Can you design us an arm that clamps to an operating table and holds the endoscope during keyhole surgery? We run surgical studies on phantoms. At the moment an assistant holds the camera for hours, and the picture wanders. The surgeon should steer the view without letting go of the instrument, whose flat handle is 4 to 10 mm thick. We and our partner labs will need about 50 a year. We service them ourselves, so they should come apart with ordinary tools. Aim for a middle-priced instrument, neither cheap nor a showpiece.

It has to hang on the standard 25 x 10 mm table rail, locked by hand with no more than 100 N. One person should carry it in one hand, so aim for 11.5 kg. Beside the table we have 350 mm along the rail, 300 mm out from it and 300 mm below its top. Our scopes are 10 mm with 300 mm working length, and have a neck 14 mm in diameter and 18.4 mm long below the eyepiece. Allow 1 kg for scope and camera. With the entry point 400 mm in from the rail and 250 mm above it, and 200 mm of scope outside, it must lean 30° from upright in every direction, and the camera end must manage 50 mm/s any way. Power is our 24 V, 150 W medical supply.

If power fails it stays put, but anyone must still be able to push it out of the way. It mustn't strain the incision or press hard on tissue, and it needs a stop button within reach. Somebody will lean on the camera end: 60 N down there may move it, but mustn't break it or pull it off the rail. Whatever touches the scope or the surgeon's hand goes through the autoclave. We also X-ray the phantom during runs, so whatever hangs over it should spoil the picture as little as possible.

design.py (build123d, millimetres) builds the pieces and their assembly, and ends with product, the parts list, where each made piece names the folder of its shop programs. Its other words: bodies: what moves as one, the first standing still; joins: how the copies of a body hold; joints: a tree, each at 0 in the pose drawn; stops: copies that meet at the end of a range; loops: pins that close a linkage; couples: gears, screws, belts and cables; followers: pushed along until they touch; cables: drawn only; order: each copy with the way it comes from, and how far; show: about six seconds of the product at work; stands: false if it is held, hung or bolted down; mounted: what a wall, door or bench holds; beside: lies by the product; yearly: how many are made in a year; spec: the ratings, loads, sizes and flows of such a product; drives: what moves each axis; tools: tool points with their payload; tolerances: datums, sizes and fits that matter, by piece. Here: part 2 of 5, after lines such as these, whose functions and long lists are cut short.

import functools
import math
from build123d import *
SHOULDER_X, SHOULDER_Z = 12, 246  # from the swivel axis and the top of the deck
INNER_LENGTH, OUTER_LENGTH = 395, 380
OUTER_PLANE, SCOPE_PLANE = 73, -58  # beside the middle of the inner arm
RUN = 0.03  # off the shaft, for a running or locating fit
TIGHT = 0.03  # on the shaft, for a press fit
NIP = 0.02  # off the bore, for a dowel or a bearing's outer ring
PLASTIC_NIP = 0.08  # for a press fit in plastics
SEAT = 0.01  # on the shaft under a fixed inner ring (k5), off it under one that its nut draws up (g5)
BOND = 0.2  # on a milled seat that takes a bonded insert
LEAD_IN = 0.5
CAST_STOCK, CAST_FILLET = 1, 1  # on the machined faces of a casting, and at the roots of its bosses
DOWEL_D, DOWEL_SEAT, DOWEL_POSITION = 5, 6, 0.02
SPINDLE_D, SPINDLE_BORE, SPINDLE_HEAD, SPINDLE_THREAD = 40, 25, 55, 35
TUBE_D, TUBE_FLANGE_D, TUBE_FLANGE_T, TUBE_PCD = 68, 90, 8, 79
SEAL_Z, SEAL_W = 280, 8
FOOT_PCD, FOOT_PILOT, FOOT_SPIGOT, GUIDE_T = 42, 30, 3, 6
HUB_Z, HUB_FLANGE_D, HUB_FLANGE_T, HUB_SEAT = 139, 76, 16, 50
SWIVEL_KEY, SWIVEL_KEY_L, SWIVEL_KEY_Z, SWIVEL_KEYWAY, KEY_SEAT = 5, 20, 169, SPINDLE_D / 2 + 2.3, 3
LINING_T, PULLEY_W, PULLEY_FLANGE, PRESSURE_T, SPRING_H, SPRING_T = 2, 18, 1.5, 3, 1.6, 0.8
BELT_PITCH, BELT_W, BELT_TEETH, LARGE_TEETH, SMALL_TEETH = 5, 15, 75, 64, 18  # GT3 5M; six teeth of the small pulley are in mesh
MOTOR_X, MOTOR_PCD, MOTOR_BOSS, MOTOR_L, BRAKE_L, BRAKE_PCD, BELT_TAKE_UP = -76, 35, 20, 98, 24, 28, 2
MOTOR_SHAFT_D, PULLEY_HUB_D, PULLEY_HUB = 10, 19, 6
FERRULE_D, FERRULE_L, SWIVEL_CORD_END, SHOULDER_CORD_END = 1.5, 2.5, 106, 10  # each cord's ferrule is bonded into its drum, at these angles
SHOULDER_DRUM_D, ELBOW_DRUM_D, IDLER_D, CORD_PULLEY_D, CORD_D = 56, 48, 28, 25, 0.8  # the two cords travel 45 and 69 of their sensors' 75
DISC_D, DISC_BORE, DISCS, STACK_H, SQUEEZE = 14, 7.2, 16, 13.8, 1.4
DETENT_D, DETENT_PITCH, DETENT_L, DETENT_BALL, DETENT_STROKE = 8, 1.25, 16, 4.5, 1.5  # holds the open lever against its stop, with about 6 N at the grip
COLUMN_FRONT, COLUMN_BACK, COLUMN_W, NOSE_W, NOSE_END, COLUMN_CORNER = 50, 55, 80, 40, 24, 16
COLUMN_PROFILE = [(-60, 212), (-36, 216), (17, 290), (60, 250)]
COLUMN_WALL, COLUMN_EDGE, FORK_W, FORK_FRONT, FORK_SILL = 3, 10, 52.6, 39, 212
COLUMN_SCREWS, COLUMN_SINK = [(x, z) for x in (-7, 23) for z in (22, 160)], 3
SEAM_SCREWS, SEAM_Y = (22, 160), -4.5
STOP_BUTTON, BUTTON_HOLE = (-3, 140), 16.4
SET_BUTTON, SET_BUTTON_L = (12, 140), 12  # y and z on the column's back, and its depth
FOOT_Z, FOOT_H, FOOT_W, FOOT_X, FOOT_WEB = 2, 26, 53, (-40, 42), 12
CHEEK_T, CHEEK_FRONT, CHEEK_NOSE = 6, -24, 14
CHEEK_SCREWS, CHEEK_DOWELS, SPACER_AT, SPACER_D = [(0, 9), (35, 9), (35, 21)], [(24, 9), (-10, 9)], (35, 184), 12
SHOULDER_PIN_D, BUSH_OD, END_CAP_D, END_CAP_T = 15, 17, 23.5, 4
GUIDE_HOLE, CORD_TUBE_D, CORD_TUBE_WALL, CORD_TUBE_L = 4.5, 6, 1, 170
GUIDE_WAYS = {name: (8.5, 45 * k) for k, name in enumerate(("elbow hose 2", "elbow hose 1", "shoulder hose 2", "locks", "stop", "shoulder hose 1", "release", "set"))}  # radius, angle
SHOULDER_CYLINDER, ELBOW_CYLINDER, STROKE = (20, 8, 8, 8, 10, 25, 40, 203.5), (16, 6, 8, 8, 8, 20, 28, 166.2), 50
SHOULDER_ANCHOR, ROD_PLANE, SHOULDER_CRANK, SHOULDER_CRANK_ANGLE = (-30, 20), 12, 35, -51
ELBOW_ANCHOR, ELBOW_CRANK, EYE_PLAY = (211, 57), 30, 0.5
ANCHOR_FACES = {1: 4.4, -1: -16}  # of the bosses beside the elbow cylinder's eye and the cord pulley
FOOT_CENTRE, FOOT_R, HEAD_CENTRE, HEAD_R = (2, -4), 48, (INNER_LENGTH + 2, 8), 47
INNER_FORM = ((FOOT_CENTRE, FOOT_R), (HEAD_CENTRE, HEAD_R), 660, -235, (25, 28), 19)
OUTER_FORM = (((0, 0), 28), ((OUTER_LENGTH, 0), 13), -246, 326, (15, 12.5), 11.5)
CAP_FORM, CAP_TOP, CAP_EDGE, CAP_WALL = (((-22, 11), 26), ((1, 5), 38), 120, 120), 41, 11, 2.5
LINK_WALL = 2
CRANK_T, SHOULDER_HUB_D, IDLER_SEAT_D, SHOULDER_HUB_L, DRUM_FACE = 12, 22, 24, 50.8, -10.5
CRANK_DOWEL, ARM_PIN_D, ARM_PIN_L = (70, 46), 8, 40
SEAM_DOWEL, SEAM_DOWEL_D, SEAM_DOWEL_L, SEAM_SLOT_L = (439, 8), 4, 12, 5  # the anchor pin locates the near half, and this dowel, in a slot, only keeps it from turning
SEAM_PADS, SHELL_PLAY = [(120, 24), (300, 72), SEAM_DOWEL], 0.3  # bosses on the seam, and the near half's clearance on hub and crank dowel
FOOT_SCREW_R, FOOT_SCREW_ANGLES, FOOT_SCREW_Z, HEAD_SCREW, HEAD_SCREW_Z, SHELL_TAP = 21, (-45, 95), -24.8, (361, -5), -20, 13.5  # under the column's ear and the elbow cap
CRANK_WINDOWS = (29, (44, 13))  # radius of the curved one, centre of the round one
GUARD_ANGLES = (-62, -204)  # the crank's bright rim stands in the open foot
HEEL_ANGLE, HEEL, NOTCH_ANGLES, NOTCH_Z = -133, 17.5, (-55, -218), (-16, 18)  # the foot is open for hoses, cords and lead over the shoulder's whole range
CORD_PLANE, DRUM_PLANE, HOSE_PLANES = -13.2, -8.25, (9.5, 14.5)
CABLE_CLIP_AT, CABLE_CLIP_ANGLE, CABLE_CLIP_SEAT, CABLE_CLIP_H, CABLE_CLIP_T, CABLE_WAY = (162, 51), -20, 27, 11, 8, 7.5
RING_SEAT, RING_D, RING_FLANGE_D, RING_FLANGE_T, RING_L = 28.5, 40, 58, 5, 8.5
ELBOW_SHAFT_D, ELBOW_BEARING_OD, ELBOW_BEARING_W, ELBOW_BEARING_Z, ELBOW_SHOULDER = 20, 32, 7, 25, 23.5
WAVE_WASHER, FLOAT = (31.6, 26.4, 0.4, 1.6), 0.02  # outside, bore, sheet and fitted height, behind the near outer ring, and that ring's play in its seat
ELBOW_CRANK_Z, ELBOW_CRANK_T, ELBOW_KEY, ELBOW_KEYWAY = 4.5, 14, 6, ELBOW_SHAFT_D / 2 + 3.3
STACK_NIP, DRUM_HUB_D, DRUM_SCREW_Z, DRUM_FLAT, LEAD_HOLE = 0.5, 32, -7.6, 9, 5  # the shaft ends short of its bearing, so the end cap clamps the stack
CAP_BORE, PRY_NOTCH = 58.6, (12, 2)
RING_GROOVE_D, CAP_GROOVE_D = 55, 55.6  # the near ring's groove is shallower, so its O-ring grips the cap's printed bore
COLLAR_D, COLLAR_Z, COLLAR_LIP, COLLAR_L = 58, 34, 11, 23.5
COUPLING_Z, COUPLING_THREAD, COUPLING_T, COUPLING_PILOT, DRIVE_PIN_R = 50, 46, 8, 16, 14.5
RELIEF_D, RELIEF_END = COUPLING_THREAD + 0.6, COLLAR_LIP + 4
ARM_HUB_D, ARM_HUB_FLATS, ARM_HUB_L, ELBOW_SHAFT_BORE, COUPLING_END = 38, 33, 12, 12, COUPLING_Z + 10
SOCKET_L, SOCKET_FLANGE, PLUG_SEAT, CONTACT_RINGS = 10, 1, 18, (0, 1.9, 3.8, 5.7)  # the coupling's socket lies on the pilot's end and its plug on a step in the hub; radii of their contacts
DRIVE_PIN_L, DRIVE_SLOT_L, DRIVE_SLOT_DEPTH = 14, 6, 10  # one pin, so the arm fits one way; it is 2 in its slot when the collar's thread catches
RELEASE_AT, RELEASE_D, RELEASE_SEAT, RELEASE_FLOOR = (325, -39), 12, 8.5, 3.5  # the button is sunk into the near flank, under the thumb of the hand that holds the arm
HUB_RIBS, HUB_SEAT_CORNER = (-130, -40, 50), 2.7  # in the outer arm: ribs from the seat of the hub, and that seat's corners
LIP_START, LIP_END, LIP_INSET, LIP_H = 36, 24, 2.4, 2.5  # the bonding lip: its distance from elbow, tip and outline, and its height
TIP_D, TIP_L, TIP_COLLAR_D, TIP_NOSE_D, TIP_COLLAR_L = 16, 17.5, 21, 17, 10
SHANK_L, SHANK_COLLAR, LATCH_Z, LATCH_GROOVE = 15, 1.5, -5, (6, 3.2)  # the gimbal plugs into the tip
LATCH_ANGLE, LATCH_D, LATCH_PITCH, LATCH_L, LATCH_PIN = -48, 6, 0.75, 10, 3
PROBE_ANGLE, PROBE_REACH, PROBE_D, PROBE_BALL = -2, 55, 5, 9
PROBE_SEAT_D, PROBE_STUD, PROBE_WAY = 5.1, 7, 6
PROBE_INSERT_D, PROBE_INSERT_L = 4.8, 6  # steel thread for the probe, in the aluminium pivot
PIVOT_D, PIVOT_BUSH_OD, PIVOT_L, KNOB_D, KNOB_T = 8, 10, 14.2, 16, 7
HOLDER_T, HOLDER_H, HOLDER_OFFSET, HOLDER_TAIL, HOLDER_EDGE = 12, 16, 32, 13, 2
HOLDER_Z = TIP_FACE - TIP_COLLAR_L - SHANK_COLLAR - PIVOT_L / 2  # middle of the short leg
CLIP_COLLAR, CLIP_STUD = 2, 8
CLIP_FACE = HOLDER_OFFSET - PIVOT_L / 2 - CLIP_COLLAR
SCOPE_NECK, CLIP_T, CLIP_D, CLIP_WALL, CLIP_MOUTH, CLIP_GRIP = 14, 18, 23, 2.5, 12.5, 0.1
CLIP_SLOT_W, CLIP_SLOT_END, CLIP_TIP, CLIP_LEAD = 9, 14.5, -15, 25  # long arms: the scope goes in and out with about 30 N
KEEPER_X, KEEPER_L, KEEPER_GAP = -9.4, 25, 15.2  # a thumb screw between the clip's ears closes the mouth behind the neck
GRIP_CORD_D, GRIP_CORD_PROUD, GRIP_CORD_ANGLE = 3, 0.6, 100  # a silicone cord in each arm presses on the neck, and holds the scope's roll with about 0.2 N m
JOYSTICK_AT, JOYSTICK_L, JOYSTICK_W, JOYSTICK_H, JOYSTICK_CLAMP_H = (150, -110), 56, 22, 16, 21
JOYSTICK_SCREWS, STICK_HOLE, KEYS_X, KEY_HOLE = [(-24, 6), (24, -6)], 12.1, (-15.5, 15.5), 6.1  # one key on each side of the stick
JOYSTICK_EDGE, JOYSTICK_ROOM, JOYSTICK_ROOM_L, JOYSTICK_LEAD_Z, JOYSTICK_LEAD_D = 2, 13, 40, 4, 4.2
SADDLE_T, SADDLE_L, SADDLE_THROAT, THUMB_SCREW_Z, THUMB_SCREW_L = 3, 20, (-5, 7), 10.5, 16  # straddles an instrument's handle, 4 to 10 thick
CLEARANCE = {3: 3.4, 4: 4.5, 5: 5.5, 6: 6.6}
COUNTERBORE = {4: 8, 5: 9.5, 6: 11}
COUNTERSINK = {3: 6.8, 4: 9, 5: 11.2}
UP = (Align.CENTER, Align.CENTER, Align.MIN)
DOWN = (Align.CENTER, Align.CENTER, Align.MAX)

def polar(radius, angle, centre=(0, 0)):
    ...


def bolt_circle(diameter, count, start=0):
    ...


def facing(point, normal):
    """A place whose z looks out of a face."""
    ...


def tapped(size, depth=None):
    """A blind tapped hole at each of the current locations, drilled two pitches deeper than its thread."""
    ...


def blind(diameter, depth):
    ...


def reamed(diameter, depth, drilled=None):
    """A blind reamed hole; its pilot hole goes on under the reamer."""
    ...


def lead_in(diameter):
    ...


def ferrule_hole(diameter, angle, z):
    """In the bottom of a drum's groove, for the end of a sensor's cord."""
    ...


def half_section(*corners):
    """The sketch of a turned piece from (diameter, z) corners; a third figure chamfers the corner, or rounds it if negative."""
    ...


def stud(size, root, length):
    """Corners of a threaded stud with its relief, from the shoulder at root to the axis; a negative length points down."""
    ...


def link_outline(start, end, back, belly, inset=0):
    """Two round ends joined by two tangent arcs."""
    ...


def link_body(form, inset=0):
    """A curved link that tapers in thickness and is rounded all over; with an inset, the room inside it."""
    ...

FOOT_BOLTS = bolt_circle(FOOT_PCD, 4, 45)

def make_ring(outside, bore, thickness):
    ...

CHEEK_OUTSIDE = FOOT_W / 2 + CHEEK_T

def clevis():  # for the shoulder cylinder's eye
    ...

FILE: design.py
def make_column_foot():
    front, back, half, top = *FOOT_X, FOOT_W / 2, FOOT_Z + FOOT_H
    with BuildPart() as foot:
        with BuildSketch(Plane.XY.offset(FOOT_Z)):
            Polygon((front, 6 - half), (front + 5, -half), (back, -half), (back, half), (front + 5, half), (front, half - 6), align=None)
        extrude(amount=FOOT_H)
        revolve(half_section((0, FOOT_Z), (FOOT_PILOT - RUN, FOOT_Z), (FOOT_PILOT - RUN, FOOT_Z - FOOT_SPIGOT, LEAD_IN), (0, FOOT_Z - FOOT_SPIGOT)), Axis.Z)
        Hole(SPINDLE_BORE / 2)
        with Locations([(x, y, top) for x, y in FOOT_BOLTS]):
            CounterBoreHole(CLEARANCE[5] / 2, COUNTERBORE[5] / 2, FOOT_H - FOOT_WEB)
        extrude(clevis(), amount=FOOT_H, mode=Mode.SUBTRACT)
        with Locations(facing((SHOULDER_ANCHOR[0], half, SHOULDER_ANCHOR[1]), (0, 1, 0))):
            blind(SHOULDER_CYLINDER[2] - NIP, FOOT_W)
        with Locations([facing((x, s * half, z), (0, s, 0)) for x, z in CHEEK_SCREWS for s in (1, -1)]):
            tapped(5)
        with Locations([facing((x, s * half, z), (0, s, 0)) for x, z in CHEEK_DOWELS for s in (1, -1)]):
            reamed(DOWEL_D - NIP, DOWEL_SEAT)
    return foot.part


def cheek_plan():
    back = FOOT_X[1]
    with BuildSketch() as plate:
        Polygon((CHEEK_FRONT, FOOT_Z), (back, FOOT_Z), (back, 222), (SHOULDER_X + 1, SHOULDER_Z + 1.9 * CHEEK_NOSE), (CHEEK_FRONT, 210), align=None)
        fillet(plate.vertices().sort_by(Axis.Y)[-1], CHEEK_NOSE)
        with Locations((9, 78)):
            RectangleRounded(34, 78, 10, mode=Mode.SUBTRACT)
        with Locations(STOP_BUTTON):
            Circle(11.5, mode=Mode.SUBTRACT)
    return plate.sketch


def make_cheek():
    """One side of the fork; x and y of the plate are the column's x and z"""
    with BuildPart() as cheek:
        extrude(cheek_plan(), amount=CHEEK_T)
        with Locations(CHEEK_SCREWS + [SPACER_AT]):
            Hole(CLEARANCE[5] / 2)
        with Locations((SHOULDER_X, SHOULDER_Z)):
            Hole(SHOULDER_PIN_D / 2)
        with Locations(CHEEK_DOWELS):
            Hole((DOWEL_D + NIP) / 2)
        with Locations(COLUMN_SCREWS):
            Hole(1.5)
    return cheek.part


def make_cheek_spacer():
    with BuildPart() as spacer:
        revolve(half_section((0, 0), (SPACER_D, 0, 0.3), (SPACER_D, FOOT_W, 0.3), (0, FOOT_W)), Axis.Z)
        with Locations(Pos(0, 0, FOOT_W), Rot(180, 0, 0)):
            tapped(5)
    return spacer.part


def make_cord_guide():
    """Keeps the hoses and leads apart in the spindle, round the cord tube"""
    with BuildPart() as guide:
        revolve(half_section((0, 0), (FOOT_PILOT + PLASTIC_NIP, 0, LEAD_IN), (FOOT_PILOT + PLASTIC_NIP, GUIDE_T, 0.3), (0, GUIDE_T)), Axis.Z)
        with Locations([polar(*hole) for hole in GUIDE_WAYS.values()]):
            Hole(GUIDE_HOLE / 2)
        Hole((CORD_TUBE_D - PLASTIC_NIP) / 2)
    return guide.part


def make_cord_tube():
    """Holds both sensor cords on the swivel axis, where turning doesn't lengthen them, and keeps the hoses off them"""
    return make_ring(CORD_TUBE_D, CORD_TUBE_D - 2 * CORD_TUBE_WALL, CORD_TUBE_L)


@functools.cache
def column_body(inset=0):
    """A faceted post whose top rises from the nose to the ears of the fork."""
    half, nose = COLUMN_W / 2, NOSE_W / 2
    with BuildPart() as column:
        with BuildSketch(Plane.XY.offset(1 - inset)) as plan:
            Polygon((-COLUMN_FRONT, -nose), (-NOSE_END, -half), (COLUMN_BACK, -half), (COLUMN_BACK, half), (-NOSE_END, half), (-COLUMN_FRONT, nose), align=None)
            fillet(plan.vertices(), COLUMN_CORNER)
            if inset:
                offset(amount=-inset)
        extrude(amount=300)
        with BuildSketch(Plane.XZ) as side:
            Polygon((60, -20), *COLUMN_PROFILE[::-1], (-60, -20), align=None)
            fillet(side.vertices().sort_by_distance(COLUMN_PROFILE[2])[0], 36)
            fillet(side.vertices().sort_by_distance(COLUMN_PROFILE[1])[0], 14)
            if inset:
                offset(amount=-inset)
        extrude(amount=COLUMN_W, both=True, mode=Mode.INTERSECT)
        across = lambda e: e.geom_type == GeomType.LINE and abs(e.center().Y) < 1 and -45 < e.center().X < 50
        fillet([e for e in column.edges() if e.bounding_box().min.Z > 200 and not across(e)], COLUMN_EDGE - inset)
    return column.part


def make_column_shell(side):
    wall = COLUMN_FRONT - COLUMN_WALL
    with BuildPart() as shell:
        add(column_body())
        add(column_body(COLUMN_WALL), mode=Mode.SUBTRACT)
        with BuildSketch(Plane.XY.offset(FORK_SILL - 10)):  # mouth for the arm's foot
            with Locations((-FORK_FRONT, 0)):
                RectangleRounded(FORK_FRONT + COLUMN_BACK - 4, FORK_W, 19, align=(Align.MIN, Align.CENTER))
        extrude(amount=100, mode=Mode.SUBTRACT)
        with BuildSketch(Plane.YZ):
            with Locations((0, FORK_SILL)):
                RectangleRounded(FORK_W, 100, 12, align=(Align.CENTER, Align.MIN))
        extrude(amount=COLUMN_W, mode=Mode.SUBTRACT)
        split(bisect_by=Plane.XZ, keep=Keep.BOTTOM if side > 0 else Keep.TOP)
        with Locations([facing((x, side * CHEEK_OUTSIDE, z), (0, side, 0)) for x, z in COLUMN_SCREWS]):
            Cylinder(5, COLUMN_W / 2 - 1 - CHEEK_OUTSIDE, align=UP)
        with Locations([facing((x, side * COLUMN_W / 2, z), (0, side, 0)) for x, z in COLUMN_SCREWS]):
            CounterBoreHole(1.8, 3.1, COLUMN_SINK, 10)
        if side > 0:
            with Locations(facing((STOP_BUTTON[0], COLUMN_W / 2, STOP_BUTTON[1]), (0, 1, 0)), facing((COLUMN_BACK, *SET_BUTTON), (1, 0, 0))):
                blind(BUTTON_HOLE, COLUMN_WALL + 1)
            with Locations([(-wall, 0, z) for z in SEAM_SCREWS]):  # tabs behind the seam
                Box(5, 20, 12, align=(Align.MIN, Align.CENTER, Align.CENTER))
            with Locations([(-wall - 1, 0, z) for z in SEAM_SCREWS]):
                Box(2, 10, 12, align=(Align.MIN, Align.MIN, Align.CENTER))
            with Locations([facing((-wall, SEAM_Y, z), (-1, 0, 0)) for z in SEAM_SCREWS]):
                blind(4, 5)
        else:
            with Locations([facing((-COLUMN_FRONT, SEAM_Y, z), (-1, 0, 0)) for z in SEAM_SCREWS]):
                CounterSinkHole(1.8, 3.4, COLUMN_WALL + 1, 90)
    return shell.part


def make_far_column_shell():
    return make_column_shell(1)


def make_near_column_shell():
    return make_column_shell(-1)


# ---------------------------------------------------------------- Shoulder and inner arm

CRANK_PIN = polar(SHOULDER_CRANK, SHOULDER_CRANK_ANGLE)
ELBOW = (INNER_LENGTH, 0)
SHOULDER_HUB_SLIP = SHOULDER_HUB_D - 0.1
HUB_BORES = {1: SHOULDER_HUB_D, -1: IDLER_SEAT_D + SHELL_PLAY}
FOOT_SCREWS = [polar(FOOT_SCREW_R, angle) for angle in FOOT_SCREW_ANGLES]


def make_shoulder_pin():
    with BuildPart() as pin:
        revolve(half_section((0, -CHEEK_OUTSIDE), (SHOULDER_PIN_D - RUN, -CHEEK_OUTSIDE, LEAD_IN), (SHOULDER_PIN_D - RUN, CHEEK_OUTSIDE, LEAD_IN), (0, CHEEK_OUTSIDE)), Axis.Z)
        with Locations([facing((0, 0, s * CHEEK_OUTSIDE), (0, 0, s)) for s in (1, -1)]):
            tapped(5)
    return pin.part


def make_end_cap():
    with BuildPart() as cap:
        revolve(half_section((CLEARANCE[5], 0), (END_CAP_D, 0), (END_CAP_D, END_CAP_T, 1), (COUNTERSINK[5], END_CAP_T), (CLEARANCE[5], END_CAP_T - (COUNTERSINK[5] - CLEARANCE[5]) / 2)), Axis.Z)
    return cap.part


def cord_groove(diameter, z):
    """Corners of a drum's groove and its two flanges, rising in z."""
    return [(diameter + 3, z - 1), (diameter, z - 1), (diameter, z + 1), (diameter + 3, z + 1)]


def make_shoulder_hub():
    """Takes the bushes; its flange is the drum of the shoulder sensor"""
    end, seat, slip, rim = SHOULDER_HUB_L / 2, CRANK_T / 2, SHOULDER_HUB_SLIP, SHOULDER_DRUM_D + 3
    with BuildPart() as hub:
        revolve(half_section((BUSH_OD, -end, LEAD_IN), (IDLER_SEAT_D - RUN, -end, LEAD_IN), (IDLER_SEAT_D - RUN, DRUM_FACE), (rim, DRUM_FACE), *cord_groove(SHOULDER_DRUM_D, DRUM_PLANE),
                             (rim, -seat), (SHOULDER_HUB_D + TIGHT, -seat), (SHOULDER_HUB_D + TIGHT, seat), (slip, seat + 1), (slip, end, LEAD_IN), (BUSH_OD, end, LEAD_IN)), Axis.Z)
        with Locations(FOOT_SCREWS):
            Hole(CLEARANCE[4] / 2)
        ferrule_hole(SHOULDER_DRUM_D, SHOULDER_CORD_END, DRUM_PLANE)
    return hub.part


def make_shoulder_crank():
    """The arm's backbone at the foot; its rim shows as a bright guard when the arm stands up."""
    first, last = GUARD_ANGLES
    rim = lambda radius, angle: polar(radius, angle, FOOT_CENTRE)
    with BuildPart() as crank:
        with BuildSketch() as plate:
            with BuildLine():
                ThreePointArc(rim(FOOT_R - 0.4, first), rim(FOOT_R - 0.4, (first + last) / 2), rim(FOOT_R - 0.4, last))
                Polyline(rim(FOOT_R - 0.4, last), rim(FOOT_R - 9, last), (-16, 30), (20, 43), (76, 57), (84, 40), (44, -18), rim(FOOT_R - 8, first), rim(FOOT_R - 0.4, first))
            make_face()
            fillet([v for v in plate.vertices() if v.X > 70], 7)
            fillet([plate.vertices().sort_by_distance(p)[0] for p in (rim(FOOT_R - 9, last), rim(FOOT_R - 8, first))], 4.2)
            SlotArc(CenterArc(FOOT_CENTRE, CRANK_WINDOWS[0], -105, -75), 18, mode=Mode.SUBTRACT)
            with Locations(CRANK_WINDOWS[1]):
                Circle(11, mode=Mode.SUBTRACT)
        extrude(amount=CRANK_T / 2, both=True)
        Hole(SHOULDER_HUB_D / 2)
        with Locations(facing((0, 0, -CRANK_T / 2), (0, 0, -1))):
            lead_in(SHOULDER_HUB_D)
        with Locations(CRANK_PIN, CRANK_DOWEL):
            Hole((ARM_PIN_D - NIP) / 2)
        with Locations(FOOT_SCREWS):
            Hole(2)
    return crank.part


def make_cord_idler():  # turns on the shoulder hub; the elbow's cord takes a whole turn round it
    bore, rim = IDLER_SEAT_D + 0.1, IDLER_D + 3
    with BuildPart() as idler:
        revolve(half_section((bore, -2.5), (rim, -2.5), *cord_groove(IDLER_D, 0), (rim, 2.5), (bore, 2.5)), Axis.Z)
    return idler.part


def make_cord_pulley():  # turns on the elbow cylinder's pin
    bore, rim = ARM_PIN_D + 0.1, CORD_PULLEY_D + 3
    with BuildPart() as pulley:
        revolve(half_section((bore, -2.5), (rim, -2.5), *cord_groove(CORD_PULLEY_D, 0), (rim, 2.5), (12, 2.5), (12, 8.9), (bore, 8.9)), Axis.Z)
    return pulley.part


def boss(at, diameter, side, start, end, mode=Mode.ADD):
    """A boss inside a half shell, between two distances from the seam."""
    with Locations(facing((*at, side * start), (0, 0, side))):
        Cylinder(diameter / 2, end - start, align=UP, mode=mode)


def rib(a, b, width, side, start, end, mode):
    """The same, drawn out from one place to another."""
    with BuildSketch(Plane.XY.offset(side * start)) as plan:
        SlotCenterPoint(((a[0] + b[0]) / 2, (a[1] + b[1]) / 2), b, width)
    extrude(plan.sketch, amount=end - start, dir=(0, 0, side), mode=mode)


def foot_notch():
    first, last = NOTCH_ANGLES
    with BuildSketch(Plane.XY.offset(NOTCH_Z[0])) as sector:
        Polygon(*[polar(r, first + (last - first) * k / 4, FOOT_CENTRE) for r, steps in ((70, range(5)), (33, range(4, -1, -1))) for k in steps], align=None)
    return extrude(sector.sketch, amount=NOTCH_Z[1] - NOTCH_Z[0], dir=(0, 0, 1), mode=Mode.PRIVATE)


def inner_room(side, stock):
    """The room inside the inner arm, less the bosses and ribs of one half."""
    skin = RING_SEAT + 1
    bosses = [(ELBOW, 48, RING_SEAT - RING_L), (CABLE_CLIP_AT, 9, -stock), (ELBOW_ANCHOR, 14, side * ANCHOR_FACES[side])]  # place, diameter, distance from the seam
    if side > 0:  # the boss at the crank pin keeps the rod's eye on it
        bosses += [((0, 0), 30, NOTCH_Z[1]), (CRANK_DOWEL, 14, CRANK_T / 2 - stock), (HEAD_SCREW, 9, -stock), (CRANK_PIN, 9, 18.4)]
    else:
        bosses += [((0, 0), 32, -NOTCH_Z[0]), (CRANK_DOWEL, 13, CRANK_T / 2 + 0.5), (HEAD_SCREW, 12, -stock)]
    with BuildPart() as room:
        add(link_body(INNER_FORM, LINK_WALL))
        for at, diameter, start in bosses:
            boss(at, diameter, side, start, skin, Mode.SUBTRACT)
            on_boss = lambda edge: all(abs(math.dist(tuple(edge @ share)[:2], at) - diameter / 2) < 0.01 for share in (0, 0.3, 0.6, 1))
            fillet([e for e in room.edges(Select.LAST).filter_by(Axis.Z, reverse=True) if on_boss(e) and side * e.center().Z > start + 0.3], CAST_FILLET)
        for pad in SEAM_PADS:
            boss(pad, 9, side, -stock, skin, Mode.SUBTRACT)
        if side > 0:  # takes the elbow cylinder's thrust
            rib(CABLE_CLIP_AT, ELBOW_ANCHOR, LINK_WALL, side, 8, skin, Mode.SUBTRACT)
        else:
            for screw in FOOT_SCREWS:
                rib((0, 0), screw, 12, side, -NOTCH_Z[0], skin, Mode.SUBTRACT)
                boss(screw, 8, side, -DRUM_FACE - stock, skin, Mode.SUBTRACT)
    return room.part


def inner_casting(side, stock):
    """Half of the inner arm, with stock where it is machined."""
    with BuildPart() as shell:
        add(link_body(INNER_FORM))
        boss(ELBOW, 48, side, RING_SEAT - RING_L, RING_SEAT + stock)
        if side < 0:
            boss(CABLE_CLIP_AT, 12, side, INNER_FORM[4][0], CABLE_CLIP_SEAT)
        add(inner_room(side, stock), mode=Mode.SUBTRACT)
        split(bisect_by=Plane.XY.offset(-side * stock), keep=Keep.TOP if side > 0 else Keep.BOTTOM)
        split(bisect_by=Plane((*polar(HEEL, HEEL_ANGLE), 0), z_dir=(*polar(1, HEEL_ANGLE), 0)), keep=Keep.BOTTOM)
        add(foot_notch(), mode=Mode.SUBTRACT)
        Hole(HUB_BORES[side] / 2 - stock)
        with Locations(ELBOW):
            Hole((RING_D + 0.1) / 2 - stock)
    return shell.part


def make_far_arm_shell():
    """Carries everything in the inner arm; the near half comes off it for service."""
    with BuildPart() as shell:
        add(inner_casting(1, 0))
        with Locations([facing((*pin, 0), (0, 0, -1)) for pin in (CRANK_DOWEL, ELBOW_ANCHOR)]):
            reamed(ARM_PIN_D + 2 * NIP, ARM_PIN_L / 2)
        with Locations(facing((*SEAM_DOWEL, 0), (0, 0, -1))):
            reamed(SEAM_DOWEL_D - NIP, SEAM_DOWEL_L / 2)
        with Locations([facing((*screw, 0), (0, 0, -1)) for screw in (CABLE_CLIP_AT, HEAD_SCREW)]):
            tapped(4, SHELL_TAP)
    return shell.part


def seam_slot():
    """Points at the anchor pin."""
    with BuildSketch() as slot:
        with Locations(SEAM_DOWEL):
            SlotOverall(SEAM_SLOT_L, SEAM_DOWEL_D + RUN, math.degrees(math.atan2(SEAM_DOWEL[1] - ELBOW_ANCHOR[1], SEAM_DOWEL[0] - ELBOW_ANCHOR[0])))
    return slot.sketch


def make_near_arm_shell():
    with BuildPart() as shell:
        add(inner_casting(-1, 0))
        with Locations(ELBOW_ANCHOR):
            reamed(ARM_PIN_D + NIP, ARM_PIN_L / 2 + 0.5)
        with Locations(CRANK_DOWEL):
            blind(ARM_PIN_D + SHELL_PLAY, ARM_PIN_L / 2 + 0.5)
        extrude(seam_slot(), amount=-SEAM_DOWEL_L / 2 - 0.5, mode=Mode.SUBTRACT)
        with Locations(CABLE_CLIP_AT, HEAD_SCREW, *FOOT_SCREWS):
            Hole(CLEARANCE[4] / 2)
        with Locations(facing((*HEAD_SCREW, HEAD_SCREW_Z), (0, 0, -1))):
            Cylinder(COUNTERBORE[4] / 2, RING_SEAT, align=UP, mode=Mode.SUBTRACT)
        with Locations([facing((*screw, FOOT_SCREW_Z - 0.5), (0, 0, -1)) for screw in FOOT_SCREWS]):
            CounterSinkHole(CLEARANCE[4] / 2, COUNTERSINK[4] / 2 + 0.5, 5, 90)
    return shell.part


def make_cable_clip():
    """Two hooks, open toward the arm; y is the height above its seat."""
    with BuildPart() as clip:
        with BuildSketch() as side:
            Polygon((-4, 0), (4, 0), (4, 8), (11, 8), (11, 3.5), (14, 3.5), (14, CABLE_CLIP_H), (-14, CABLE_CLIP_H), (-14, 3.5), (-11, 3.5), (-11, 8), (-4, 8), align=None)
            fillet(side.vertices().group_by(Axis.Y)[2], 2.2)
            fillet(side.vertices().group_by(Axis.Y)[-1], 4)
        extrude(amount=CABLE_CLIP_T / 2, both=True)
        with Locations(facing((0, CABLE_CLIP_H, 0), (0, 1, 0))):
            Hole(CLEARANCE[4] / 2)
    return clip.part


# ---------------------------------------------------------------- Elbow

ELBOW_END = ELBOW_BEARING_Z + ELBOW_BEARING_W
SHAFT_END, SHAFT_FLOOR, DRIVE_PIN = ELBOW_END - STACK_NIP, -LEAD_HOLE, (DRIVE_PIN_R, 0)


def head_ring(bore, shoulder, way, groove):
    """Bonded into the head; its shoulder lies this far from the arm's middle."""
    seat = shoulder - RING_SEAT
    with BuildPart() as ring:
        revolve(half_section((way, -RING_L), (RING_D, -RING_L, LEAD_IN), (RING_D, 0), (RING_FLANGE_D, 0), (RING_FLANGE_D, 1.2), (groove, 1.2), (groove, 3.8), (RING_FLANGE_D, 3.8), (RING_FLANGE_D, RING_FLANGE_T, 0.4),
                             (bore, RING_FLANGE_T, LEAD_IN), (bore, seat), (way, seat)), Axis.Z)
    return ring.part


def make_bearing_ring():
    """Holds the far bearing, which locates the shaft."""
    return head_ring(ELBOW_BEARING_OD - NIP, ELBOW_BEARING_Z, 29, RING_GROOVE_D)


def make_near_bearing_ring():
    """The near bearing's outer ring slides in it against a wave washer; its groove holds the cap's O-ring."""
    return head_ring(ELBOW_BEARING_OD + FLOAT, ELBOW_BEARING_Z - WAVE_WASHER[3], 26, CAP_GROOVE_D)


def drum_flat():  # for the drum's set screw
    with BuildSketch(Plane((0, DRUM_FLAT, DRUM_SCREW_Z), x_dir=(1, 0, 0), z_dir=(0, 1, 0))) as flat:
        SlotCenterToCenter(ELBOW_SHAFT_D, 6)
    return flat.sketch


def make_elbow_shaft():
    """The coupling's socket goes into the pilot last, and its lead is drawn out at the side"""
    flange = COLLAR_Z + COLLAR_LIP
    with BuildPart() as shaft:
        revolve(half_section((0, -SHAFT_END), (ELBOW_SHAFT_D - SEAT, -SHAFT_END, LEAD_IN), (ELBOW_SHAFT_D - SEAT, ELBOW_BEARING_Z - 1), (ELBOW_SHAFT_D + SEAT, ELBOW_BEARING_Z),
                             (ELBOW_SHAFT_D + SEAT, ELBOW_END), (ELBOW_SHOULDER, ELBOW_END), (ELBOW_SHOULDER, flange), (40, flange, 0.3), (40, COUPLING_Z, 0.3),
                             (COUPLING_PILOT - RUN, COUPLING_Z), (COUPLING_PILOT - RUN, COUPLING_END, 1), (0, COUPLING_END)), Axis.Z)
        with Locations((0, 0, COUPLING_END)):
            reamed(ELBOW_SHAFT_BORE, SOCKET_L + 1, COUPLING_END - SHAFT_FLOOR)
        with BuildSketch(Plane((0, ELBOW_SHAFT_D / 2, ELBOW_CRANK_Z + ELBOW_CRANK_T / 2), x_dir=(0, 0, 1), z_dir=(0, 1, 0))):
            SlotOverall(ELBOW_CRANK_T, ELBOW_KEY)
        extrude(amount=-KEY_SEAT, mode=Mode.SUBTRACT)
        extrude(drum_flat(), amount=2, mode=Mode.SUBTRACT)
        with Locations(DRIVE_PIN):
            Hole((DOWEL_D - NIP) / 2)
        with Locations(facing((ELBOW_SHAFT_D / 2, 0, 0), (1, 0, 0))):
            blind(LEAD_HOLE, ELBOW_SHAFT_D / 2)
        with Locations(facing((0, 0, -SHAFT_END), (0, 0, -1))):
            tapped(5)
    return shaft.part


def make_elbow_crank():
    """Points away from the outer arm"""
    with BuildPart() as crank:
        extrude(link_outline(((-ELBOW_CRANK, 0), 7), ((0, 0), 17), 150, 150), amount=ELBOW_CRANK_T, dir=(0, 0, 1))
        Hole((ELBOW_SHAFT_D + RUN) / 2)
        with Locations((0, 0, ELBOW_CRANK_T)):
            lead_in(ELBOW_SHAFT_D + RUN)
        Box(ELBOW_KEY, ELBOW_KEYWAY, ELBOW_CRANK_T, align=(Align.CENTER, Align.MIN, Align.MIN), mode=Mode.SUBTRACT)
        with Locations((-ELBOW_CRANK, 0)):
            Hole((ELBOW_CYLINDER[2] - NIP) / 2)
    return crank.part


def make_elbow_spacer():
    length = ELBOW_BEARING_Z - ELBOW_CRANK_Z - ELBOW_CRANK_T
    with BuildPart() as spacer:
        revolve(half_section((ELBOW_SHAFT_D + 0.1, 0), (ELBOW_SHOULDER, 0), (ELBOW_SHOULDER, length), (ELBOW_SHAFT_D + 0.1, length, 0.3)), Axis.Z)
    return spacer.part


def make_elbow_drum():
    """Winds the elbow sensor's cord; a set screw on the shaft's flat makes it turn with the outer arm"""
    z, bore, rim, hub = CORD_PLANE, ELBOW_SHAFT_D + 0.1, ELBOW_DRUM_D + 3, DRUM_SCREW_Z + 3.5
    with BuildPart() as drum:
        revolve(half_section((bore, -ELBOW_BEARING_Z), (ELBOW_SHOULDER, -ELBOW_BEARING_Z), (ELBOW_SHOULDER, z - 2), (rim, z - 2), *cord_groove(ELBOW_DRUM_D, z), (rim, z + 2),
                             (DRUM_HUB_D, z + 2), (DRUM_HUB_D, hub), (ELBOW_SHOULDER, hub), (ELBOW_SHOULDER, ELBOW_CRANK_Z), (bore, ELBOW_CRANK_Z, 0.3)), Axis.Z)
        with Locations(facing((0, DRUM_HUB_D / 2, DRUM_SCREW_Z), (0, 1, 0))):
            blind(4, DRUM_HUB_D / 2)
        with Locations(facing((ELBOW_SHOULDER / 2, 0, 0), (1, 0, 0))):
            blind(LEAD_HOLE, ELBOW_SHOULDER / 2)
        ferrule_hole(ELBOW_DRUM_D, 0, z)
    return drum.part


def make_collar():
    """A union nut that draws the outer arm onto the shaft's flange and drive pin."""
    with BuildPart() as collar:
        revolve(half_section((26, 0), (COLLAR_D, 0, 1), (COLLAR_D, COLLAR_L, 1), (COUPLING_THREAD, COLLAR_L), (COUPLING_THREAD, RELIEF_END), (RELIEF_D, RELIEF_END), (RELIEF_D, COLLAR_LIP), (26, COLLAR_LIP)), Axis.Z)
    return collar.part


def arm_hub_blank():
    end = COUPLING_T + ARM_HUB_L
    with BuildPart() as blank:
        revolve(half_section((COUPLING_PILOT, 0, LEAD_IN), (COUPLING_THREAD, 0, 1), (COUPLING_THREAD, COUPLING_T), (ARM_HUB_D, COUPLING_T), (ARM_HUB_D, end, LEAD_IN),
                             (ELBOW_SHAFT_BORE, end), (ELBOW_SHAFT_BORE, PLUG_SEAT), (COUPLING_PILOT, PLUG_SEAT)), Axis.Z)
    return blank.part


def drive_slot():
    """Radial, so that the pilot alone centres the arm."""
    with BuildSketch() as slot:
        with Locations(DRIVE_PIN):
            SlotOverall(DRIVE_SLOT_L, DOWEL_D + RUN)
    return slot.sketch


def make_arm_hub():
    """Bonded into the outer arm; two flats carry the torque"""
    with BuildPart() as hub:
        add(arm_hub_blank())
        with Locations([Pos(0, 0, COUPLING_T) * Rot(0, 0, angle) * Pos(0, ARM_HUB_FLATS / 2) for angle in (0, 180)]):
            Box(ARM_HUB_D, 5, ARM_HUB_L, align=(Align.CENTER, Align.MIN, Align.MIN), mode=Mode.SUBTRACT)
        extrude(drive_slot(), amount=DRIVE_SLOT_DEPTH, mode=Mode.SUBTRACT)
        chamfer(hub.faces().sort_by(Axis.Z)[0].inner_wires().sort_by(Axis.X)[-1].edges(), LEAD_IN)
    return hub.part


def cap_dome(inset):
    with BuildPart() as dome:
        extrude(Pos(*ELBOW, inset - CAP_TOP) * link_outline(*CAP_FORM, inset), amount=24, dir=(0, 0, 1))
        fillet(dome.edges().group_by(Axis.Z)[0], CAP_EDGE - inset)
    return dome.part


def make_elbow_cap():
    """A dome that follows the head's curve, with a sleeve that grips the O-ring."""
    with BuildPart() as cap:
        add(cap_dome(0))
        add(cap_dome(CAP_WALL), mode=Mode.SUBTRACT)
        add(link_body(INNER_FORM, -0.3), mode=Mode.SUBTRACT)
        with Locations(ELBOW):
            add(revolve(half_section((CAP_BORE, -RING_SEAT - 0.3, 0.8), (63, -RING_SEAT - 0.3), (63, 2 - CAP_TOP), (RING_FLANGE_D - 4, 2 - CAP_TOP), (RING_FLANGE_D - 4, -RING_SEAT - RING_FLANGE_T),
                                     (CAP_BORE, -RING_SEAT - RING_FLANGE_T)), Axis.Z, mode=Mode.PRIVATE))
        add(cap_dome(0), mode=Mode.INTERSECT)
        with Locations((INNER_LENGTH, -RING_FLANGE_D / 2 + 1, -RING_SEAT)):  # a blade goes in here to lift it
            Box(PRY_NOTCH[0], 8, 2 * PRY_NOTCH[1], align=(Align.CENTER, Align.MAX, Align.CENTER), mode=Mode.SUBTRACT)
    return cap.part


# ---------------------------------------------------------------- Outer arm and gimbal

TIP = (OUTER_LENGTH, 0)


TIP_SEATS = {-1: TIP_D + BOND, 1: TIP_D + 2 * BOND}  # the near half alone locates the tip pivot

def seam_band(outside, start, end):
    """A band inside the outer arm's wall, which stops this far short of elbow and tip."""
    with BuildSketch() as band:
        add(link_outline(*OUTER_FORM[:4], outside))
        add(link_outline(*OUTER_FORM[:4], 2 * LINK_WALL), mode=Mode.SUBTRACT)
        Circle(start, mode=Mode.SUBTRACT)
        if end:
            with Locations(TIP):
                Circle(end, mode=Mode.SUBTRACT)
    return band.sketch


def lip_rebate():  # in the cover
    with BuildSketch() as rebate:
        add(link_outline(*OUTER_FORM[:4], LIP_INSET - BOND / 2))
        with Locations(TIP):
            Circle(OUTER_FORM[1][1] + 0.5, mode=Mode.SUBTRACT)
        fillet([v for v in rebate.vertices() if math.dist((v.X, v.Y), TIP) < LIP_END], 4.2)
    return rebate.sketch


def hub_seat(stock=0):
    with BuildSketch() as seat:
        Circle((ARM_HUB_D + BOND) / 2 - stock)
        Rectangle(2 * ARM_HUB_D, ARM_HUB_FLATS + BOND - 2 * stock, mode=Mode.INTERSECT)
        fillet([v for v in seat.vertices() if abs(v.Y) > 1], HUB_SEAT_CORNER)
    return seat.sketch


def outer_casting(side, stock):
    """Half of the outer arm, with stock where it is machined."""
    root, tip = OUTER_FORM[4]
    with BuildPart() as arm:
        add(link_body(OUTER_FORM))
        add(link_body(OUTER_FORM, LINK_WALL), mode=Mode.SUBTRACT)
        boss(TIP, TIP_D + 9, side, 0, root)
        extrude(seam_band(LINK_WALL / 2, LIP_START, 0), amount=root, dir=(0, 0, side))  # ledge for the bonding lip or its rebate
        if side < 0:
            boss(RELEASE_AT, RELEASE_D + 10, side, RELEASE_FLOOR, root)
            for angle in HUB_RIBS:
                rib((0, 0), polar(2 * ARM_HUB_D, angle), LINK_WALL, side, root - ARM_HUB_L, root, Mode.ADD)
        add(link_body(OUTER_FORM), mode=Mode.INTERSECT)
        split(bisect_by=Plane.XY, keep=Keep.TOP if side > 0 else Keep.BOTTOM)
        if stock:
            extrude(arm.faces().filter_by(Plane.XY).filter_by_position(Axis.Z, -0.01, 0.01), amount=stock, dir=(0, 0, -side))
        if side < 0:
            extrude(seam_band(LIP_INSET - stock, LIP_START, LIP_END - stock), amount=LIP_H + stock, dir=(0, 0, 1))  # bonding lip
            boss((0, 0), ARM_HUB_D + 6, side, root - ARM_HUB_L, root + stock)
            boss(TIP, TIP_COLLAR_D, side, 3, tip + stock)
            extrude(hub_seat(stock), amount=-root - stock, mode=Mode.SUBTRACT)
            with Locations(facing((*RELEASE_AT, -RELEASE_SEAT), (0, 0, -1))):
                Cylinder(RELEASE_D / 2 + 1.5, root, align=UP, mode=Mode.SUBTRACT)
        with Locations(facing((*TIP, -tip - stock), (0, 0, -1))):
            blind(TIP_SEATS[side] - 2 * stock, TIP_L + 0.5)
    return arm.part


def probe_way():
    with Locations(facing((*TIP, 0), (*polar(1, PROBE_ANGLE), 0))):
        Cylinder(PROBE_WAY / 2, 20, align=UP, mode=Mode.SUBTRACT)


def make_outer_arm():
    """Takes the hub and the tip pivot, whose seats are milled in one set-up with seam and lip."""
    root, tip = OUTER_FORM[4]
    with BuildPart() as arm:
        add(outer_casting(-1, 0))
        probe_way()
        for centre, face, diameter in (((0, 0), root, COLLAR_D), (TIP, tip, TIP_COLLAR_D + 1)):  # faces for the hub's flange and the tip's collar
            with Locations(facing((*centre, -face), (0, 0, -1))):
                Cylinder(diameter / 2, 2, align=UP, mode=Mode.SUBTRACT)
        with Locations(facing((*RELEASE_AT, -RELEASE_SEAT), (0, 0, -1))):
            blind(RELEASE_D, RELEASE_SEAT - RELEASE_FLOOR)
    return arm.part


def make_outer_arm_cover():
    """Bonded on the seam and over the lip."""
    with BuildPart() as cover:
        add(outer_casting(1, 0))
        probe_way()
        extrude(lip_rebate(), amount=LIP_H + 0.5, dir=(0, 0, 1), mode=Mode.SUBTRACT)
    return cover.part


LATCH_WAY = (*polar(1, LATCH_ANGLE - PROBE_ANGLE), 0)


def tip_pivot_blank():
    with BuildPart() as blank:
        revolve(half_section((0, TIP_L), (TIP_D, TIP_L, LEAD_IN), (TIP_D, 0), (TIP_COLLAR_D, 0), (TIP_NOSE_D, -TIP_COLLAR_L), (0, -TIP_COLLAR_L)), Axis.Z)
    return blank.part


def make_tip_pivot():
    """Bonded into the arm's tip; carries the probe, and is the socket of the gimbal."""
    with BuildPart() as pivot:
        add(tip_pivot_blank())
        with Locations(facing((0, 0, -TIP_COLLAR_L), (0, 0, -1))):
            reamed(PIVOT_D, SHANK_L + 0.5)
            lead_in(PIVOT_D + 0.4)
        with Locations(facing((0, 0, LATCH_Z), LATCH_WAY)):
            Cylinder(LATCH_D / 2, TIP_COLLAR_D, align=UP, mode=Mode.SUBTRACT)
        with Locations(facing((TIP_D / 2, 0, OUTER_FORM[4][1]), (1, 0, 0))):
            blind(PROBE_SEAT_D, TIP_D / 2)
            Hole(PROBE_INSERT_D / 2)
    return pivot.part


def holder_pin_blank(stock):
    """z runs into the tip from the socket's face; stock is left on shank and journal for grinding."""
    round_, end, (neck, width), latch = PIVOT_D - RUN + stock, -SHANK_COLLAR - PIVOT_L, LATCH_GROOVE, TIP_COLLAR_L + LATCH_Z
    relief, *thread = stud(5, end, -KNOB_T)
    with BuildPart() as blank:
        revolve(half_section((0, SHANK_L), (round_, SHANK_L, 1.4), (round_, latch + width / 2), (neck, latch + width / 2), (neck, latch - width / 2), (round_, latch - width / 2), (round_, 0, -0.5),
                             (14, 0), (14, -SHANK_COLLAR), (round_, -SHANK_COLLAR, -0.5), (round_, end, 0.3), (*relief, -0.5), *thread), Axis.Z)
    return blank.part


def make_holder_pin():
    """Stays in the gimbal, which comes off with it for the autoclave when the latch is pulled."""
    return holder_pin_blank(0)


def make_probe_stem():
    """z runs from the tip's axis; its plain shank sits in the pivot, and both ends are threaded M4."""
    neck = PROBE_REACH + 1 - PROBE_STUD
    with BuildPart() as stem:
        revolve(half_section(*stud(4, 0, -PROBE_STUD)[::-1], (PROBE_D, 0), (PROBE_D, neck, 0.3), *stud(4, neck, PROBE_STUD)), Axis.Z)
    return stem.part


def make_holder():
    """An L whose long leg runs beside the holder's own axis; the short leg lies along x."""
    half, end = HOLDER_T / 2, SCOPE_PLANE - HOLDER_TAIL
    with BuildPart() as holder:
        with BuildSketch(Plane.XZ) as side:
            Polygon((-9, HOLDER_Z - half), (HOLDER_OFFSET - half, HOLDER_Z - half), (HOLDER_OFFSET - half, end), (HOLDER_OFFSET + half, end), (HOLDER_OFFSET + half, HOLDER_Z + half), (-9, HOLDER_Z + half), align=None)
            fillet(side.vertices().sort_by_distance((HOLDER_OFFSET + half, HOLDER_Z + half))[0], 18)
            fillet(side.vertices().sort_by_distance((HOLDER_OFFSET - half, HOLDER_Z - half))[0], 6.5)
            fillet(side.vertices().group_by(Axis.X)[0] + side.vertices().group_by(Axis.Y)[0], 3)
        extrude(amount=HOLDER_H / 2, both=True)
        fillet(holder.edges().group_by(Axis.Y)[0] + holder.edges().group_by(Axis.Y)[-1], HOLDER_EDGE)
        with Locations(Pos(0, 0, HOLDER_Z + half), facing((HOLDER_OFFSET + half, 0, SCOPE_PLANE), (1, 0, 0))):
            blind(PIVOT_BUSH_OD, HOLDER_T)
    return holder.part


def make_clip_pin():
    with BuildPart() as pin:
        revolve(half_section(*stud(5, 0, -CLIP_STUD)[::-1], (14, 0), (14, CLIP_COLLAR), (PIVOT_D - RUN, CLIP_COLLAR), (PIVOT_D - RUN, CLIP_COLLAR + PIVOT_L, 0.3), *stud(5, CLIP_COLLAR + PIVOT_L, KNOB_T)), Axis.Z)
    return pin.part


def make_knob():
    with BuildPart() as knob:
        revolve(half_section((5, 0), (KNOB_D, 0, 0.5), (KNOB_D, KNOB_T, 1.5), (5, KNOB_T)), Axis.Z)
    return knob.part


GRIP_CORDS = [polar((SCOPE_NECK + GRIP_CORD_D) / 2 - GRIP_CORD_PROUD, side * GRIP_CORD_ANGLE) for side in (1, -1)]


def scope_clip_blank():
    seat, half = (SCOPE_NECK - CLIP_GRIP) / 2, CLIP_MOUTH / 2
    barb, gap = -math.sqrt(seat**2 - half**2) - 0.5, KEEPER_GAP / 2
    flare = barb - (gap - half) / math.tan(math.radians(CLIP_LEAD))
    with BuildPart() as clip:
        with BuildSketch(Plane.XZ) as side:
            Circle(CLIP_D / 2)
            Rectangle(CLIP_FACE, CLIP_SLOT_W + 2 * CLIP_WALL, align=(Align.MIN, Align.CENTER))
            fillet([v for v in side.vertices() if 0 < v.X < SCOPE_NECK], 5)
            Rectangle(-CLIP_TIP, CLIP_D, align=(Align.MAX, Align.CENTER))  # ears for the keeper
            Circle(seat, mode=Mode.SUBTRACT)
            SlotOverall(2 * CLIP_SLOT_END, CLIP_SLOT_W, mode=Mode.SUBTRACT)
            Polygon((0, half), (barb, half), (flare, gap), (2 * CLIP_TIP, gap), (2 * CLIP_TIP, -gap), (flare, -gap), (barb, -half), (0, -half), align=None, mode=Mode.SUBTRACT)
            fillet([v for v in side.vertices() if abs(v.X - flare) < 0.1], 2)
            fillet(side.vertices().group_by(Axis.X)[0], 1.5)
        extrude(amount=CLIP_T / 2, both=True)
    return clip.part


def make_scope_clip():
    """Snaps round the scope's neck, between the eyepiece and the light post."""
    with BuildPart() as clip:
        add(scope_clip_blank())
        with Locations([facing((x, CLIP_T / 2, z), (0, 1, 0)) for x, z in GRIP_CORDS]):  # keyholes for the cords
            blind(GRIP_CORD_D - 0.1, CLIP_T)
        with Locations(facing((CLIP_FACE, 0, 0), (1, 0, 0))):
            blind(5, CLIP_FACE)
        with Locations(facing((KEEPER_X, 0, -CLIP_D / 2), (0, 0, -1))):  # clear in the first ear, tapped in the second
            blind(4, CLIP_D)
            blind(CLEARANCE[4], CLIP_D / 2)
    return clip.part


# ---------------------------------------------------------------- Joystick


def make_joystick_body():
    with BuildPart() as body:
        with BuildSketch():
            RectangleRounded(JOYSTICK_L, JOYSTICK_W, 5)
        extrude(amount=JOYSTICK_H)
        fillet(body.edges().group_by(Axis.Z)[-1], JOYSTICK_EDGE)
        with BuildSketch():  # potted after wiring
            RectangleRounded(JOYSTICK_ROOM_L, 16, 3.2)
        extrude(amount=JOYSTICK_ROOM, mode=Mode.SUBTRACT)
        Hole(STICK_HOLE / 2)
        with Locations([(x, 0) for x in KEYS_X]):
            Hole(KEY_HOLE / 2)
        with Locations(facing((-JOYSTICK_L / 2, 0, JOYSTICK_LEAD_Z), (-1, 0, 0))):
            blind(JOYSTICK_LEAD_D, 9)
        with Locations([facing((x, y, 0), (0, 0, -1)) for x, y in JOYSTICK_SCREWS]):
            tapped(3)
    return body.part


def make_joystick_clamp():
    """A saddle that is pushed over the instrument's handle, under the surgeon's finger, and screwed tight on its flats."""
    under = JOYSTICK_CLAMP_H - SADDLE_T
    with BuildPart() as clamp:
        with BuildSketch(Plane.XY.offset(under)):
            RectangleRounded(JOYSTICK_L, JOYSTICK_W, 5)
        extrude(amount=SADDLE_T)
        with BuildSketch():
            Rectangle(SADDLE_L, JOYSTICK_W)
            with Locations((0, sum(SADDLE_THROAT) / 2)):
                Rectangle(SADDLE_L, SADDLE_THROAT[1] - SADDLE_THROAT[0], mode=Mode.SUBTRACT)
        extrude(amount=under)
        with Locations([facing((x, y, under), (0, 0, -1)) for x, y in JOYSTICK_SCREWS]):
            CounterSinkHole(CLEARANCE[3] / 2, COUNTERSINK[3] / 2, SADDLE_T, 90)
        with Locations(facing((0, -JOYSTICK_W / 2, THUMB_SCREW_Z), (0, -1, 0))):
            blind(5, JOYSTICK_W / 2)
    return clamp.part


# ---------------------------------------------------------------- Bought parts


def hexagon(across, start, height, mode=Mode.ADD):
    with BuildSketch(Plane.XY.offset(start)) as section:
        RegularPolygon(across / 2, 6, major_radius=False)
    extrude(section.sketch, amount=height, mode=mode)


@functools.cache
def make_cap_screw(size, length):
    head, key = {3: (5.5, 2.5), 4: (7, 3), 5: (8.5, 4), 6: (10, 5)}[size]
    with BuildPart() as screw:
        revolve(half_section((0, -length), (size, -length, 0.12 * size), (size, 0), (head, 0), (head, size, 0.1 * size), (0, size)), Axis.Z)
        hexagon(key, size, -0.55 * size, Mode.SUBTRACT)
    return screw.part


@functools.cache
def make_countersunk_screw(size, length):
    with BuildPart() as screw:
        revolve(half_section((0, -length), (size, -length, 0.1 * size), (size, -0.62 * size), (2.24 * size, 0), (0, 0)), Axis.Z)
        hexagon({3: 2, 4: 2.5, 5: 3}[size], 0, -0.44 * size, Mode.SUBTRACT)
    return screw.part


@functools.cache
def make_button_screw(size, length):
    head, height = 1.9 * size, 0.55 * size
    with BuildPart() as screw:
        revolve(half_section((0, -length), (size, -length, 0.12 * size), (size, 0), (head, 0), (head, 0.15 * height), (0.9 * head, 0.4 * height), (0.5 * head, height), (0, height)), Axis.Z)
        hexagon(0.6 * size, height, -0.6 * height, Mode.SUBTRACT)
    return screw.part


def make_set_screw(size, length):
    with BuildPart() as screw:
        revolve(half_section((0, -length), (size, -length, 0.12 * size), (size, 0), (0, 0)), Axis.Z)
        hexagon(size / 2, 0, -0.4 * length, Mode.SUBTRACT)
    return screw.part


def make_thumb_screw(size, length):
    head, start, end = {4: (16, 6, 9.5), 5: (20, 7.5, 11.5)}[size]
    with BuildPart() as screw:
        revolve(half_section((0, -length), (size, -length, 0.5), (size, 0), (2 * size, 0), (2 * size, start), (head, start, 0.5), (head, end, 0.5), (0, end)), Axis.Z)
        with Locations((0, 0, (start + end) / 2)), PolarLocations(head / 2, 36):  # knurl
            Box(0.6, 0.6, end - start, rotation=(0, 0, 45), mode=Mode.SUBTRACT)
    return screw.part


def make_detent_body():
    bore = DETENT_BALL + 0.1
    with BuildPart() as body:
        revolve(half_section((0, -DETENT_L), (DETENT_D, -DETENT_L, 0.6), (DETENT_D, 0, 0.6), (bore, 0), (bore, -10), (0, -10)), Axis.Z)
        with Locations((0, 0, -DETENT_L)):
            Box(DETENT_D, 1.2, 3, mode=Mode.SUBTRACT)
    return body.part


def make_detent_ball():
    with BuildPart() as ball:
        with Locations((0, 0, DETENT_STROKE - DETENT_BALL / 2)):
            Sphere(DETENT_BALL / 2)
    return ball.part


def make_latch_body():
    """z runs outward from its nose."""
    with BuildPart() as body:
        revolve(half_section((LATCH_PIN + 0.06, 0), (LATCH_D, 0, 0.4), (LATCH_D, LATCH_L), (LATCH_PIN + 0.06, LATCH_L)), Axis.Z)
    return body.part


def make_latch_pin():
    nose = (LATCH_GROOVE[0] - PIVOT_D) / 2 - 0.2
    with BuildPart() as pin:
        revolve(half_section((0, nose), (LATCH_PIN, nose, 0.2), (LATCH_PIN, LATCH_L), (6, LATCH_L), (6, LATCH_L + 3), (9, LATCH_L + 4), (9, LATCH_L + 6, 0.5), (0, LATCH_L + 6)), Axis.Z)
    return pin.part


@functools.cache
def make_dowel(diameter, length):
    with BuildPart() as pin:
        revolve(half_section((0, 0), (diameter, 0, 0.1 * diameter), (diameter, length, 0.1 * diameter), (0, length)), Axis.Z)
    return pin.part


def make_tapped_dowel():
    with BuildPart() as pin:
        add(make_dowel(8, 22))
        with Locations(Rot(180, 0, 0)):
            blind(5, 8)
    return pin.part


def make_insert(size, length):
    with BuildPart() as insert:
        Cylinder((size + 1) / 2, length, align=DOWN)
        Hole(size / 2)
    return insert.part


def make_key(width, length):
    with BuildPart() as key:
        with BuildSketch():
            SlotOverall(length, width)
        extrude(amount=width)
    return key.part


def make_standoff(size, across, length, stud_length):
    with BuildPart() as standoff:
        hexagon(across, 0, length)
        Cylinder(size / 2, stud_length, align=DOWN)
        with Locations((0, 0, length)):
            blind(size, 8.5)
    return standoff.part


def make_lock_nut(thread, outside, height):
    with BuildPart() as nut:
        revolve(half_section((thread, 0), (outside, 0, 0.5), (outside, height, 2), (thread, height)), Axis.Z)
        with PolarLocations(outside / 2, 4):
            Box(5, 6, 3 * height, mode=Mode.SUBTRACT)
    return nut.part


def make_mount_nut():
    with BuildPart() as nut:
        hexagon(7, 0, 3.2)
        Cone(3.3, 2.8, 5, align=UP)
        Hole(2)
    return nut.part


def make_panel_nut():
    with BuildPart() as nut:
        hexagon(19, 0, 3)
        Hole(8)
    return nut.part


def make_bush(bore, outside, flange, length):
    with BuildPart() as bush:
        revolve(half_section((bore, 1, 0.5), (flange, 1), (flange, 0), (outside, 0), (outside, 1 - length, 0.3), (bore, 1 - length)), Axis.Z)
    return bush.part


def make_o_ring(bore, cord):
    with BuildPart() as ring:
        Torus((bore + cord) / 2, cord / 2)
    return ring.part


def make_shaft_seal():
    with BuildPart() as seal:
        revolve(half_section((TUBE_D, 0, 0.5), (TUBE_D, SEAL_W), (57, SEAL_W), (SPINDLE_HEAD, 3), (SPINDLE_HEAD, 2), (59, 1), (59, 6), (65, 6), (65, 0)), Axis.Z)
    return seal.part


def make_disc_spring():
    """As fitted; it is 2.2 high when free."""
    with BuildPart() as spring:
        revolve(half_section((HUB_SEAT + 0.5, SPRING_H), (HUB_SEAT + 0.5, SPRING_H - SPRING_T), (70, 0), (72, 0), (72, SPRING_T), (HUB_SEAT + 2.5, SPRING_H)), Axis.Z)
    return spring.part


def make_disc_stack():
    """As fitted, with the discs face to face and back to back in turn."""
    seams = [corner for k in range(1, DISCS) for corner in ((DISC_D, STACK_H * k / DISCS - 0.15), (DISC_D - 0.4, STACK_H * k / DISCS), (DISC_D, STACK_H * k / DISCS + 0.15))]
    with BuildPart() as stack:
        revolve(half_section((DISC_BORE, 0), (DISC_D, 0), *seams, (DISC_D, STACK_H), (DISC_BORE, STACK_H)), Axis.Z)
    return stack.part


def make_wave_washer():
    """As fitted; it is 3 high when free."""
    outside, bore, sheet, height = WAVE_WASHER
    wave = lambda diameter: Edge.make_spline([(*polar(diameter / 2, angle), (height - sheet) / 2 * (1 + math.cos(math.radians(3 * angle)))) for angle in range(0, 360, 10)], periodic=True)
    with BuildPart() as washer:
        extrude(Face.make_surface_from_curves(wave(bore), wave(outside)), amount=sheet, dir=(0, 0, 1))
    return washer.part


def make_grip_cord():
    with BuildPart() as cord:
        Cylinder(GRIP_CORD_D / 2, CLIP_T)
    return cord.part


def pitch_radius(teeth):
    return teeth * BELT_PITCH / (2 * math.pi)


def make_pulley(teeth, bore, flange_z, hub=0):
    """One flange each: the large pulley's is above the belt and the small one's below, so the belt goes on from underneath."""
    tip = pitch_radius(teeth) - 0.57
    with BuildPart() as pulley:
        with BuildSketch():
            Circle(tip)
            with PolarLocations(tip, teeth):
                SlotOverall(4.4, 3.3, mode=Mode.SUBTRACT)
        extrude(amount=PULLEY_W)
        with Locations((0, 0, flange_z)):
            Cylinder(tip + 2, PULLEY_FLANGE, align=UP)
        if hub:
            Cylinder(PULLEY_HUB_D / 2, hub, align=DOWN)
            with Locations(facing((PULLEY_HUB_D / 2, 0, -hub / 2), (1, 0, 0))):
                blind(4, PULLEY_HUB_D / 2)
        Hole(bore / 2)
    return pulley.part


BELT_SLANT = math.asin((pitch_radius(LARGE_TEETH) - pitch_radius(SMALL_TEETH)) / -MOTOR_X)
BELT_RUN = -MOTOR_X * math.cos(BELT_SLANT)
BELT_WRAPS = pitch_radius(LARGE_TEETH) * (math.pi + 2 * BELT_SLANT), pitch_radius(SMALL_TEETH) * (math.pi - 2 * BELT_SLANT)


def on_belt(along, out):
    """A point of the belt's upper half, measured from the back of the large pulley; out is the distance beyond the pitch line."""
    large, small, leave = pitch_radius(LARGE_TEETH), pitch_radius(SMALL_TEETH), math.pi / 2 + BELT_SLANT
    if along < BELT_WRAPS[0] / 2:
        return polar(large + out, math.degrees(along / large))
    along -= BELT_WRAPS[0] / 2
    if along < BELT_RUN:
        return polar(along, math.degrees(leave) + 90, polar(large + out, math.degrees(leave)))
    return polar(small + out, math.degrees(leave + (along - BELT_RUN) / small), (MOTOR_X, 0))


def make_belt():
    half = sum(BELT_WRAPS) / 2 + BELT_RUN
    tooth = ((-1.7, -0.6), (-1.0, -2.1), (1.0, -2.1), (1.7, -0.6))
    inside = [on_belt(s, out) for k in range(BELT_TEETH // 2 + 1) for u, out in tooth if 0 < (s := k * 2 * half / BELT_TEETH + u) < half]
    leave, reach = on_belt(BELT_WRAPS[0] / 2, 1.2), on_belt(BELT_WRAPS[0] / 2 + BELT_RUN, 1.2)
    below = lambda p: (p[0], -p[1])
    with BuildPart() as belt:
        with BuildSketch():
            with BuildLine():
                ThreePointArc(below(leave), on_belt(0, 1.2), leave)
                Line(leave, reach)
                ThreePointArc(reach, on_belt(half, 1.2), below(reach))
                Line(below(reach), below(leave))
            make_face()
            Polygon(*inside, *map(below, inside[::-1]), align=None, mode=Mode.SUBTRACT)
        extrude(amount=BELT_W / 2, both=True)
    return belt.part


def make_gear_motor():
    with BuildPart() as motor:
        revolve(half_section((MOTOR_SHAFT_D + 0.1, 2), (MOTOR_BOSS, 2, 0.3), (MOTOR_BOSS, 0), (42, 0, 0.5), (42, -42, 0.5), (38, -42), (38, -MOTOR_L, 1), (0, -MOTOR_L), (0, -14.1), (14.2, -14.1), (14.2, -9.9),
                             (MOTOR_SHAFT_D + 0.1, -9.9)), Axis.Z)
        with Locations(bolt_circle(MOTOR_PCD, 4, 45)):
            blind(4, 8)
        with Locations([facing((x, y, -MOTOR_L), (0, 0, -1)) for x, y in bolt_circle(BRAKE_PCD, 2)]):
            blind(3, 7)
        with Locations((0, 20, 8 - MOTOR_L)):  # lead outlet
            Box(8, 6, 8)
    return motor.part


def make_motor_shaft():
    with BuildPart() as shaft:
        revolve(half_section((0, -14), (14, -14), (14, -10), (MOTOR_SHAFT_D, -10), (MOTOR_SHAFT_D, 28, 0.5), (0, 28)), Axis.Z)
        with Locations((MOTOR_SHAFT_D / 2 - 1, 0, 5)):
            Box(2, MOTOR_SHAFT_D, 25, align=(Align.MIN, Align.CENTER, Align.MIN), mode=Mode.SUBTRACT)
    return shaft.part
